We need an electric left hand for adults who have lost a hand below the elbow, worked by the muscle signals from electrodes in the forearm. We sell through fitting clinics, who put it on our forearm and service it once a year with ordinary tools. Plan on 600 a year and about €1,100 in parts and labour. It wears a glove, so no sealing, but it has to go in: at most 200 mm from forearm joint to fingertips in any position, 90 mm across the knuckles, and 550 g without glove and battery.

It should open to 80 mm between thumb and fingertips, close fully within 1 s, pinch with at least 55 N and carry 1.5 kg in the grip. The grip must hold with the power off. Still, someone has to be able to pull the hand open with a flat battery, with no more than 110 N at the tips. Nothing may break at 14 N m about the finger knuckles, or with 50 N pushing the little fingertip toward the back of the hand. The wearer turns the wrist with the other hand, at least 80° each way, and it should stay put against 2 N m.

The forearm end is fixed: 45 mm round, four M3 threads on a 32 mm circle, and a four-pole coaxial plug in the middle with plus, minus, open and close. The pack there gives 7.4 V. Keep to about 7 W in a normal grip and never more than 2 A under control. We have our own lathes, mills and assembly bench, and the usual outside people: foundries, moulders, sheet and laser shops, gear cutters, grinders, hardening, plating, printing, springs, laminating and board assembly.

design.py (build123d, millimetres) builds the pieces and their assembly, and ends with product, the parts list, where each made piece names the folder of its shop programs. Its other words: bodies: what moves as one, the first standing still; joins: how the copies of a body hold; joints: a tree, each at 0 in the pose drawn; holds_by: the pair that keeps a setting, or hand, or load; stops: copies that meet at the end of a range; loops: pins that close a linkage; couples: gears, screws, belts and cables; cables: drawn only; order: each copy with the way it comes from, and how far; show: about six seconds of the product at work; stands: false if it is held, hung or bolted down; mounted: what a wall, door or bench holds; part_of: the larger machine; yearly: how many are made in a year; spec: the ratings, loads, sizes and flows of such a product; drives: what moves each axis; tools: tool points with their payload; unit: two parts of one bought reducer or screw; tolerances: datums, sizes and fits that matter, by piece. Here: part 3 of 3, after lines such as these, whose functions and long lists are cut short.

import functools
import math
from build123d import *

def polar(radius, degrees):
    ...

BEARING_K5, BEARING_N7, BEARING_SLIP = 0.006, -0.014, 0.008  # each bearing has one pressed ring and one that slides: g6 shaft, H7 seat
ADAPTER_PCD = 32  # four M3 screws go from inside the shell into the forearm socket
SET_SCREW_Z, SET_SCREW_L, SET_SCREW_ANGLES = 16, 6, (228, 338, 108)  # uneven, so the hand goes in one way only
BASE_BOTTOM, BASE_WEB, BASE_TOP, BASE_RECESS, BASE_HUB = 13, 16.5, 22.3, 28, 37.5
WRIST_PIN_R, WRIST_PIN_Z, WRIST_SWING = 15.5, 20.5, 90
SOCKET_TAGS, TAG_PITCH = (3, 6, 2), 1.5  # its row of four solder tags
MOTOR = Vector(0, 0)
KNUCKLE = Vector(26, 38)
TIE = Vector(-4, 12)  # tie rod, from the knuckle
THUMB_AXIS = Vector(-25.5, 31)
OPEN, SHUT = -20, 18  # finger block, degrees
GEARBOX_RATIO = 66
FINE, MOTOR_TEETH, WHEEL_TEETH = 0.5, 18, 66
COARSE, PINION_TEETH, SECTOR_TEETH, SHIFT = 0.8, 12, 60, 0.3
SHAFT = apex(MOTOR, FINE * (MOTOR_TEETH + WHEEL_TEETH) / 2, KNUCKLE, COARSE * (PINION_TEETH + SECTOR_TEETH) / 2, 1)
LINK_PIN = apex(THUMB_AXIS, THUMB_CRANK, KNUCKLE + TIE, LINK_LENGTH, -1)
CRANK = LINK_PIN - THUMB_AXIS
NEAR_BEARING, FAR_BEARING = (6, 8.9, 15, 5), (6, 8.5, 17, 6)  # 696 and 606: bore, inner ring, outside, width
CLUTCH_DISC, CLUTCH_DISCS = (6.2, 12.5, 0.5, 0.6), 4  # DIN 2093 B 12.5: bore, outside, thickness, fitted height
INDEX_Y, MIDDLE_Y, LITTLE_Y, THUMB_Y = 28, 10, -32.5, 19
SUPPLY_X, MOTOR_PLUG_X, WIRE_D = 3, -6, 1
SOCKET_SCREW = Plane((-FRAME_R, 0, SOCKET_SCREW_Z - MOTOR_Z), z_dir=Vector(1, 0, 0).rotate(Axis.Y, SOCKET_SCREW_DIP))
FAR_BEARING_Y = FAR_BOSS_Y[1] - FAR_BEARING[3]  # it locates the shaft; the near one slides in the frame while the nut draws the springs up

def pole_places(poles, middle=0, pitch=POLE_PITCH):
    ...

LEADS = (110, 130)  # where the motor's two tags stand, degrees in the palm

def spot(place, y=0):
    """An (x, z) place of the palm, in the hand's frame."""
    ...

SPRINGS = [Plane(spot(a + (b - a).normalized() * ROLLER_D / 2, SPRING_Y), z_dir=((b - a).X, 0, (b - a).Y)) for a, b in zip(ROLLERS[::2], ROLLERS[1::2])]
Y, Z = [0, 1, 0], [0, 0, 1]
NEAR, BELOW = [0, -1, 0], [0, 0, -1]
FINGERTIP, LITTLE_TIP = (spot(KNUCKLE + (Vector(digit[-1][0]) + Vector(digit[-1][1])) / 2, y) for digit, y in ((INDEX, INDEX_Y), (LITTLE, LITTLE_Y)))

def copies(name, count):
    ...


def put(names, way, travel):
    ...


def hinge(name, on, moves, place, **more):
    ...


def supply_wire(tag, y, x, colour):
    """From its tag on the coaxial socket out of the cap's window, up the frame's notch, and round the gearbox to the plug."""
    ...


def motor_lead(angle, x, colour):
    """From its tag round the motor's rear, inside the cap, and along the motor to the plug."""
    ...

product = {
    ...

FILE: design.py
    # The two housing screws go in dry, since thread-locker cracks ABS. At 0.2 N m they clamp their steel sleeves, not the plastic, and their stretch keeps them tight.
    # Every other screw and nut takes medium thread-locker. The clutch's nut bears only its springs' 283 N; it is set by the slipping torque, and reset at each service.
    "joins": [
        ["Dowel-1", "Stud plate-1", "press"],
        ["Dowel-2", "Frame-1", "press"],
        ["Wrist bush-1", "Base plate-1", "press"],
        ["Lock ring-1", "Side plate-1", "press"],
        ["Cover bush-1", "Gear cover-1", "press"],
        # It is pressed into its bare, degreased seat with retaining compound for press fits (Loctite 648), since warm aluminium lets go of the ring
        ["Far bearing outer-1", "Side plate-1", "press"],
        ["Far bearing outer-1", "Side plate-1", "glue"],
        ["Near bearing inner-1", "Pinion shaft-1", "press"],
        ["Knuckle bush-1", "Frame-1", "press"],
        ["Knuckle bush-2", "Side plate-1", "press"],
        ["Thumb bush-1", "Thumb-1", "press"],
        ["Link pin-1", "Thumb-1", "press"],
        ["Eye bush-1", "Link-1", "press"],
        ["Cap-1", "Housing-1", "snap"],
        ["Supply socket-1", "Control board-1", "solder"],
        ["Motor socket-1", "Control board-1", "solder"],
        ["Supply plug-1", "Supply socket-1", "press"],
        ["Motor plug-1", "Motor socket-1", "press"],
    ],
    "joints": [
        # The disc spring presses the friction washer and the thrust ring with 515 N: the wrist slips at about 2.6 N m, and tips at 11 N m.
        # The ring bears 2 MPa from the spring, and about twice that with 50 N at a fingertip.
        {"name": "wrist", "type": "hinge", "on": "forearm", "moves": "palm", "at": [0, 0, BASE_TOP], "axis": Z, "range": [-WRIST_SWING, WRIST_SWING], "holds_by": ["Friction washer-1", "Base plate-1"]},
        hinge("grip", "palm", "fingers", KNUCKLE, range=[OPEN, SHUT]),
        hinge("link", "fingers", "link", KNUCKLE + TIE),
        hinge("thumb", "palm", "thumb", THUMB_AXIS),
        hinge("pinion shaft", "palm", "pinion shaft", SHAFT),
        hinge("gearbox output", "palm", "gearbox output", MOTOR),
        hinge("rotor", "palm", "rotor", MOTOR),
    ],
    "stops": [
        *({"joint": "wrist", "at": end, "between": ["Dowel-1", "Base plate-1"]} for end in (-WRIST_SWING, WRIST_SWING)),
        *({"joint": "grip", "at": end, "between": ["Sector-1", "Stop pin-1"]} for end in (OPEN, SHUT)),
    ],
    "loops": [{"between": ["link", "thumb"], "at": spot(LINK_PIN, THUMB_Y), "axis": NEAR}],
    "couples": [
        {"follows": "pinion shaft", "drive": "grip", "ratio": -SECTOR_TEETH / PINION_TEETH, "between": ["Pinion shaft-1", "Sector-1"]},
        {"follows": "gearbox output", "drive": "pinion shaft", "ratio": -WHEEL_TEETH / MOTOR_TEETH, "between": ["Motor pinion-1", "Clutch wheel-1"]},
        {"follows": "rotor", "drive": "gearbox output", "ratio": GEARBOX_RATIO, "between": ["Motor rotor-1", "Gearbox output-1"], "unit": True},
    ],
    # 1,210:1 at 62% efficiency: 6.7 mN m rated, 14 mN m at the limit of 2 A, 10,100 rpm unloaded.
    "drives": [{"joint": "grip", "by": ["Motor stator-1", "Motor rotor-1"], "rated": 5, "peak": 10.5, "speed": 50, "brake": True}],
    "tools": [{"on": "Index finger-1", "at": FINGERTIP, "payload_kg": 1.5}],
    # VBAT: 7.4 V, 2 A peak, from the pack in the forearm socket, by the coaxial socket, the red and black wires and J1 to fuse F1, 2 A.
    # The four joints on the socket's tags are sleeved, and lie under the insulating cap.
    # +5V: from regulator U1, 5 mA, for controller U2 and the bridge's gates.
    # Motor: by resettable fuse F2, bridge Q1 to Q4, J2 and the two leads. U2's comparator ends each pulse when shunt R1 shows 2 A.
    # The same signal tells U2 of a stall. If both fail, the winding takes 3 A, which plugs and wires bear, until F2 opens. There is no encoder.
    # Electrodes: in the forearm socket; their open and close signals reach U2 by the yellow and white wires and two dividers.
    # Stop: the pack's slide switch cuts VBAT, and the roller lock, which needs no current, holds the fingers.
    "cables": [
        *(supply_wire(*way) for way in zip(pole_places(4, pitch=-TAG_PITCH), (1.2, 0, -1.2, -2.4), pole_places(4, SUPPLY_X), ("red", "black", "yellow", "white"))),
        *(motor_lead(angle, x, colour) for angle, x, colour in zip(LEADS, pole_places(2, MOTOR_PLUG_X)[::-1], ("red", "black"))),
    ],
    "order": [
        {"put": ["Frame-1"]},
        put("Knuckle bush-1", NEAR, 20),
        put(["Stop pin-1", "Dowel-2"], Y, 25),
        put("Thumb axle-1", Y, 20),
        put("Axle screw-1", NEAR, 20),
        put("Thumb sleeve-1", Y, 25),
        {"group": "outer fingers", "steps": [
            {"put": ["Little finger-1"]},
            put(copies("Knuckle rod", 2), Y, 15),
            put(["Rod screw-3", "Rod screw-4"], NEAR, 15),
            put(["Long sleeve-1", "Tie sleeve-1"], Y, 65),
            put("Ring finger-1", Y, 50),
            put(["Middle sleeve-1", "Tie sleeve-2"], Y, 45),
            put("Journal-1", Y, 30),
        ]},
        put("@outer fingers", NEAR, 45),
        put("Middle finger-1", Y, 30),
        {"group": "pinion", "steps": [{"put": ["Pinion shaft-1"]}, put(["Near bearing inner-1", "Near bearing outer-1"], NEAR, 10)]},
        put("@pinion", Y, 30),
        put("Sector-1", Y, 25),
        *(put(name, Y, 25) for name in copies("Clutch spring", CLUTCH_DISCS)),
        put("Short sleeve-1", Y, 20),
        put("Journal-2", Y, 15),
        {"group": "link", "steps": [{"put": ["Link-1"]}, put("Eye bush-1", NEAR, 10)]},
        {"group": "thumb", "steps": [{"put": ["Thumb-1"]}, put("Thumb bush-1", NEAR, 15), put("@link", (CRANK.X, 0, CRANK.Y), 15), put("Link pin-1", NEAR, 15)]},
        put("@thumb", Y, 25),
        put("Link bush-1", Y, 20),
        {"group": "side", "steps": [
            {"put": ["Side plate-1"]},
            put(["Far bearing outer-1", "Far bearing inner-1"], Y, 15),
            put("Knuckle bush-2", NEAR, 15),
        ]},
        put("@side", Y, 25),
        put([*copies("Plate screw", 2), "Axle screw-2"], Y, 15),
        put("Index finger-1", Y, 20),
        put(["Rod screw-1", "Rod screw-2"], Y, 15),
        {"group": "gear motor", "steps": [{"put": ["Motor stator-1", "Motor rotor-1", "Gearbox case-1", "Gearbox output-1"]}]},
        put("@gear motor", NEAR, 40),
        put(copies("Gearbox screw", 3), Y, 20),
        put("Lock pin-1", Y, 15),
        put("Lock ring-1", Y, 15),
        put("Claw wheel-1", Y, 15),
        {"group": "cam", "steps": [{"put": ["Lock cam-1"]}, *(put(name, plane.z_dir, 12) for name, plane in zip(copies("Lock spring", 3), SPRINGS))]},
        put("@cam", Y, 15),
        put(copies("Lock roller", 6), Y, 15),
        put("Lock washer-1", Y, 15),
        put("Motor pinion-1", Y, 15),
        *(put(name, Y, 15) for name in ("Clutch washer-1", "Clutch wheel-1", "Clutch cone-1", "Clutch nut-1")),
        {"group": "cover", "steps": [{"put": ["Gear cover-1"]}, put("Cover bush-1", NEAR, 15)]},
        put("@cover", Y, 15),
        put(copies("Cover screw", 2), Y, 15),
        # The coaxial socket comes with its leads and their plug, and the leads are laid round the gearbox from the open face
        {"group": "stud", "steps": [{"put": ["Stud plate-1"]}, put("Dowel-1", BELOW, 15), put("Coaxial socket-1", Z, 25), put("Socket cap-1", Z, 10)]},
        put("@stud", BELOW, 15),
        put(copies("Stud screw", 4), BELOW, 20),
        put("Socket screw-1", -SOCKET_SCREW.z_dir, 20),
        {"group": "base", "steps": [{"put": ["Base plate-1"]}, put(["Wrist bush-1", "Thrust ring-1"], Z, 10)]},
        *(put(name, BELOW, 20) for name in ("@base", "Friction washer-1", "Disc spring-1", "Wrist nut-1")),
        # The board stands in the frame, with both sockets free, until the housing slides over it
        {"group": "board", "steps": [{"put": ["Control board-1"]}, put(["Supply socket-1", "Motor socket-1"], Z, 10)]},
        put("@board", NEAR, 30),
        put(["Supply plug-1", "Motor plug-1"], NEAR, 15),
        put("Housing-1", NEAR, 35),
        put(copies("Housing sleeve", 2), NEAR, 30),
        put(copies("Housing washer", 2), NEAR, 15),
        put(copies("Housing screw", 2), NEAR, 30),
        put("Cap-1", NEAR, 25),
        put("Wrist shell-1", BELOW, 25),
        *(put(name, polar(1, angle), 10) for name, angle in zip(copies("Wrist screw", 3), SET_SCREW_ANGLES)),
    ],
    "show": [
        {"move": {"grip": OPEN}, "seconds": 0.8},
        {"move": {"grip": SHUT}, "seconds": 1.2},
        {"move": {"wrist": 70}, "seconds": 1.2},
        {"move": {"grip": OPEN}, "seconds": 1},
        {"move": {"wrist": -45, "grip": SHUT}, "seconds": 1.5},
        {"move": {"wrist": 0, "grip": 0}, "seconds": 0.8},
    ],
    # The far bearing's seat is drawn at the middle of 17 N7: the fit centres the ring, and its bond keeps the clutch wheel off the cover
    "tolerances": {"Side plate": {"features": [{"at": [SHAFT.X, FAR_BEARING_Y + FAR_BEARING[3] / 2, SHAFT.Y], "d": FAR_BEARING[2] + BEARING_N7, "size": "JS7"}]}},
    "stands": False,
    "mounted": ["Wrist shell-1"],
    "part_of": "forearm prosthesis",
    "spec": {
        "grams": 480,
        "loads": [{"joint": "grip", "newton_metres": 14}, {"on": "Little finger-1", "newtons": 50, "way": [1, 0, 0], "at": LITTLE_TIP}],
        "volts": 7.4,
        "watts": 7,  # drawn at the rated torque
        "mates": [["Wrist shell-1", f"PCD {ADAPTER_PCD}"]],
    },
}
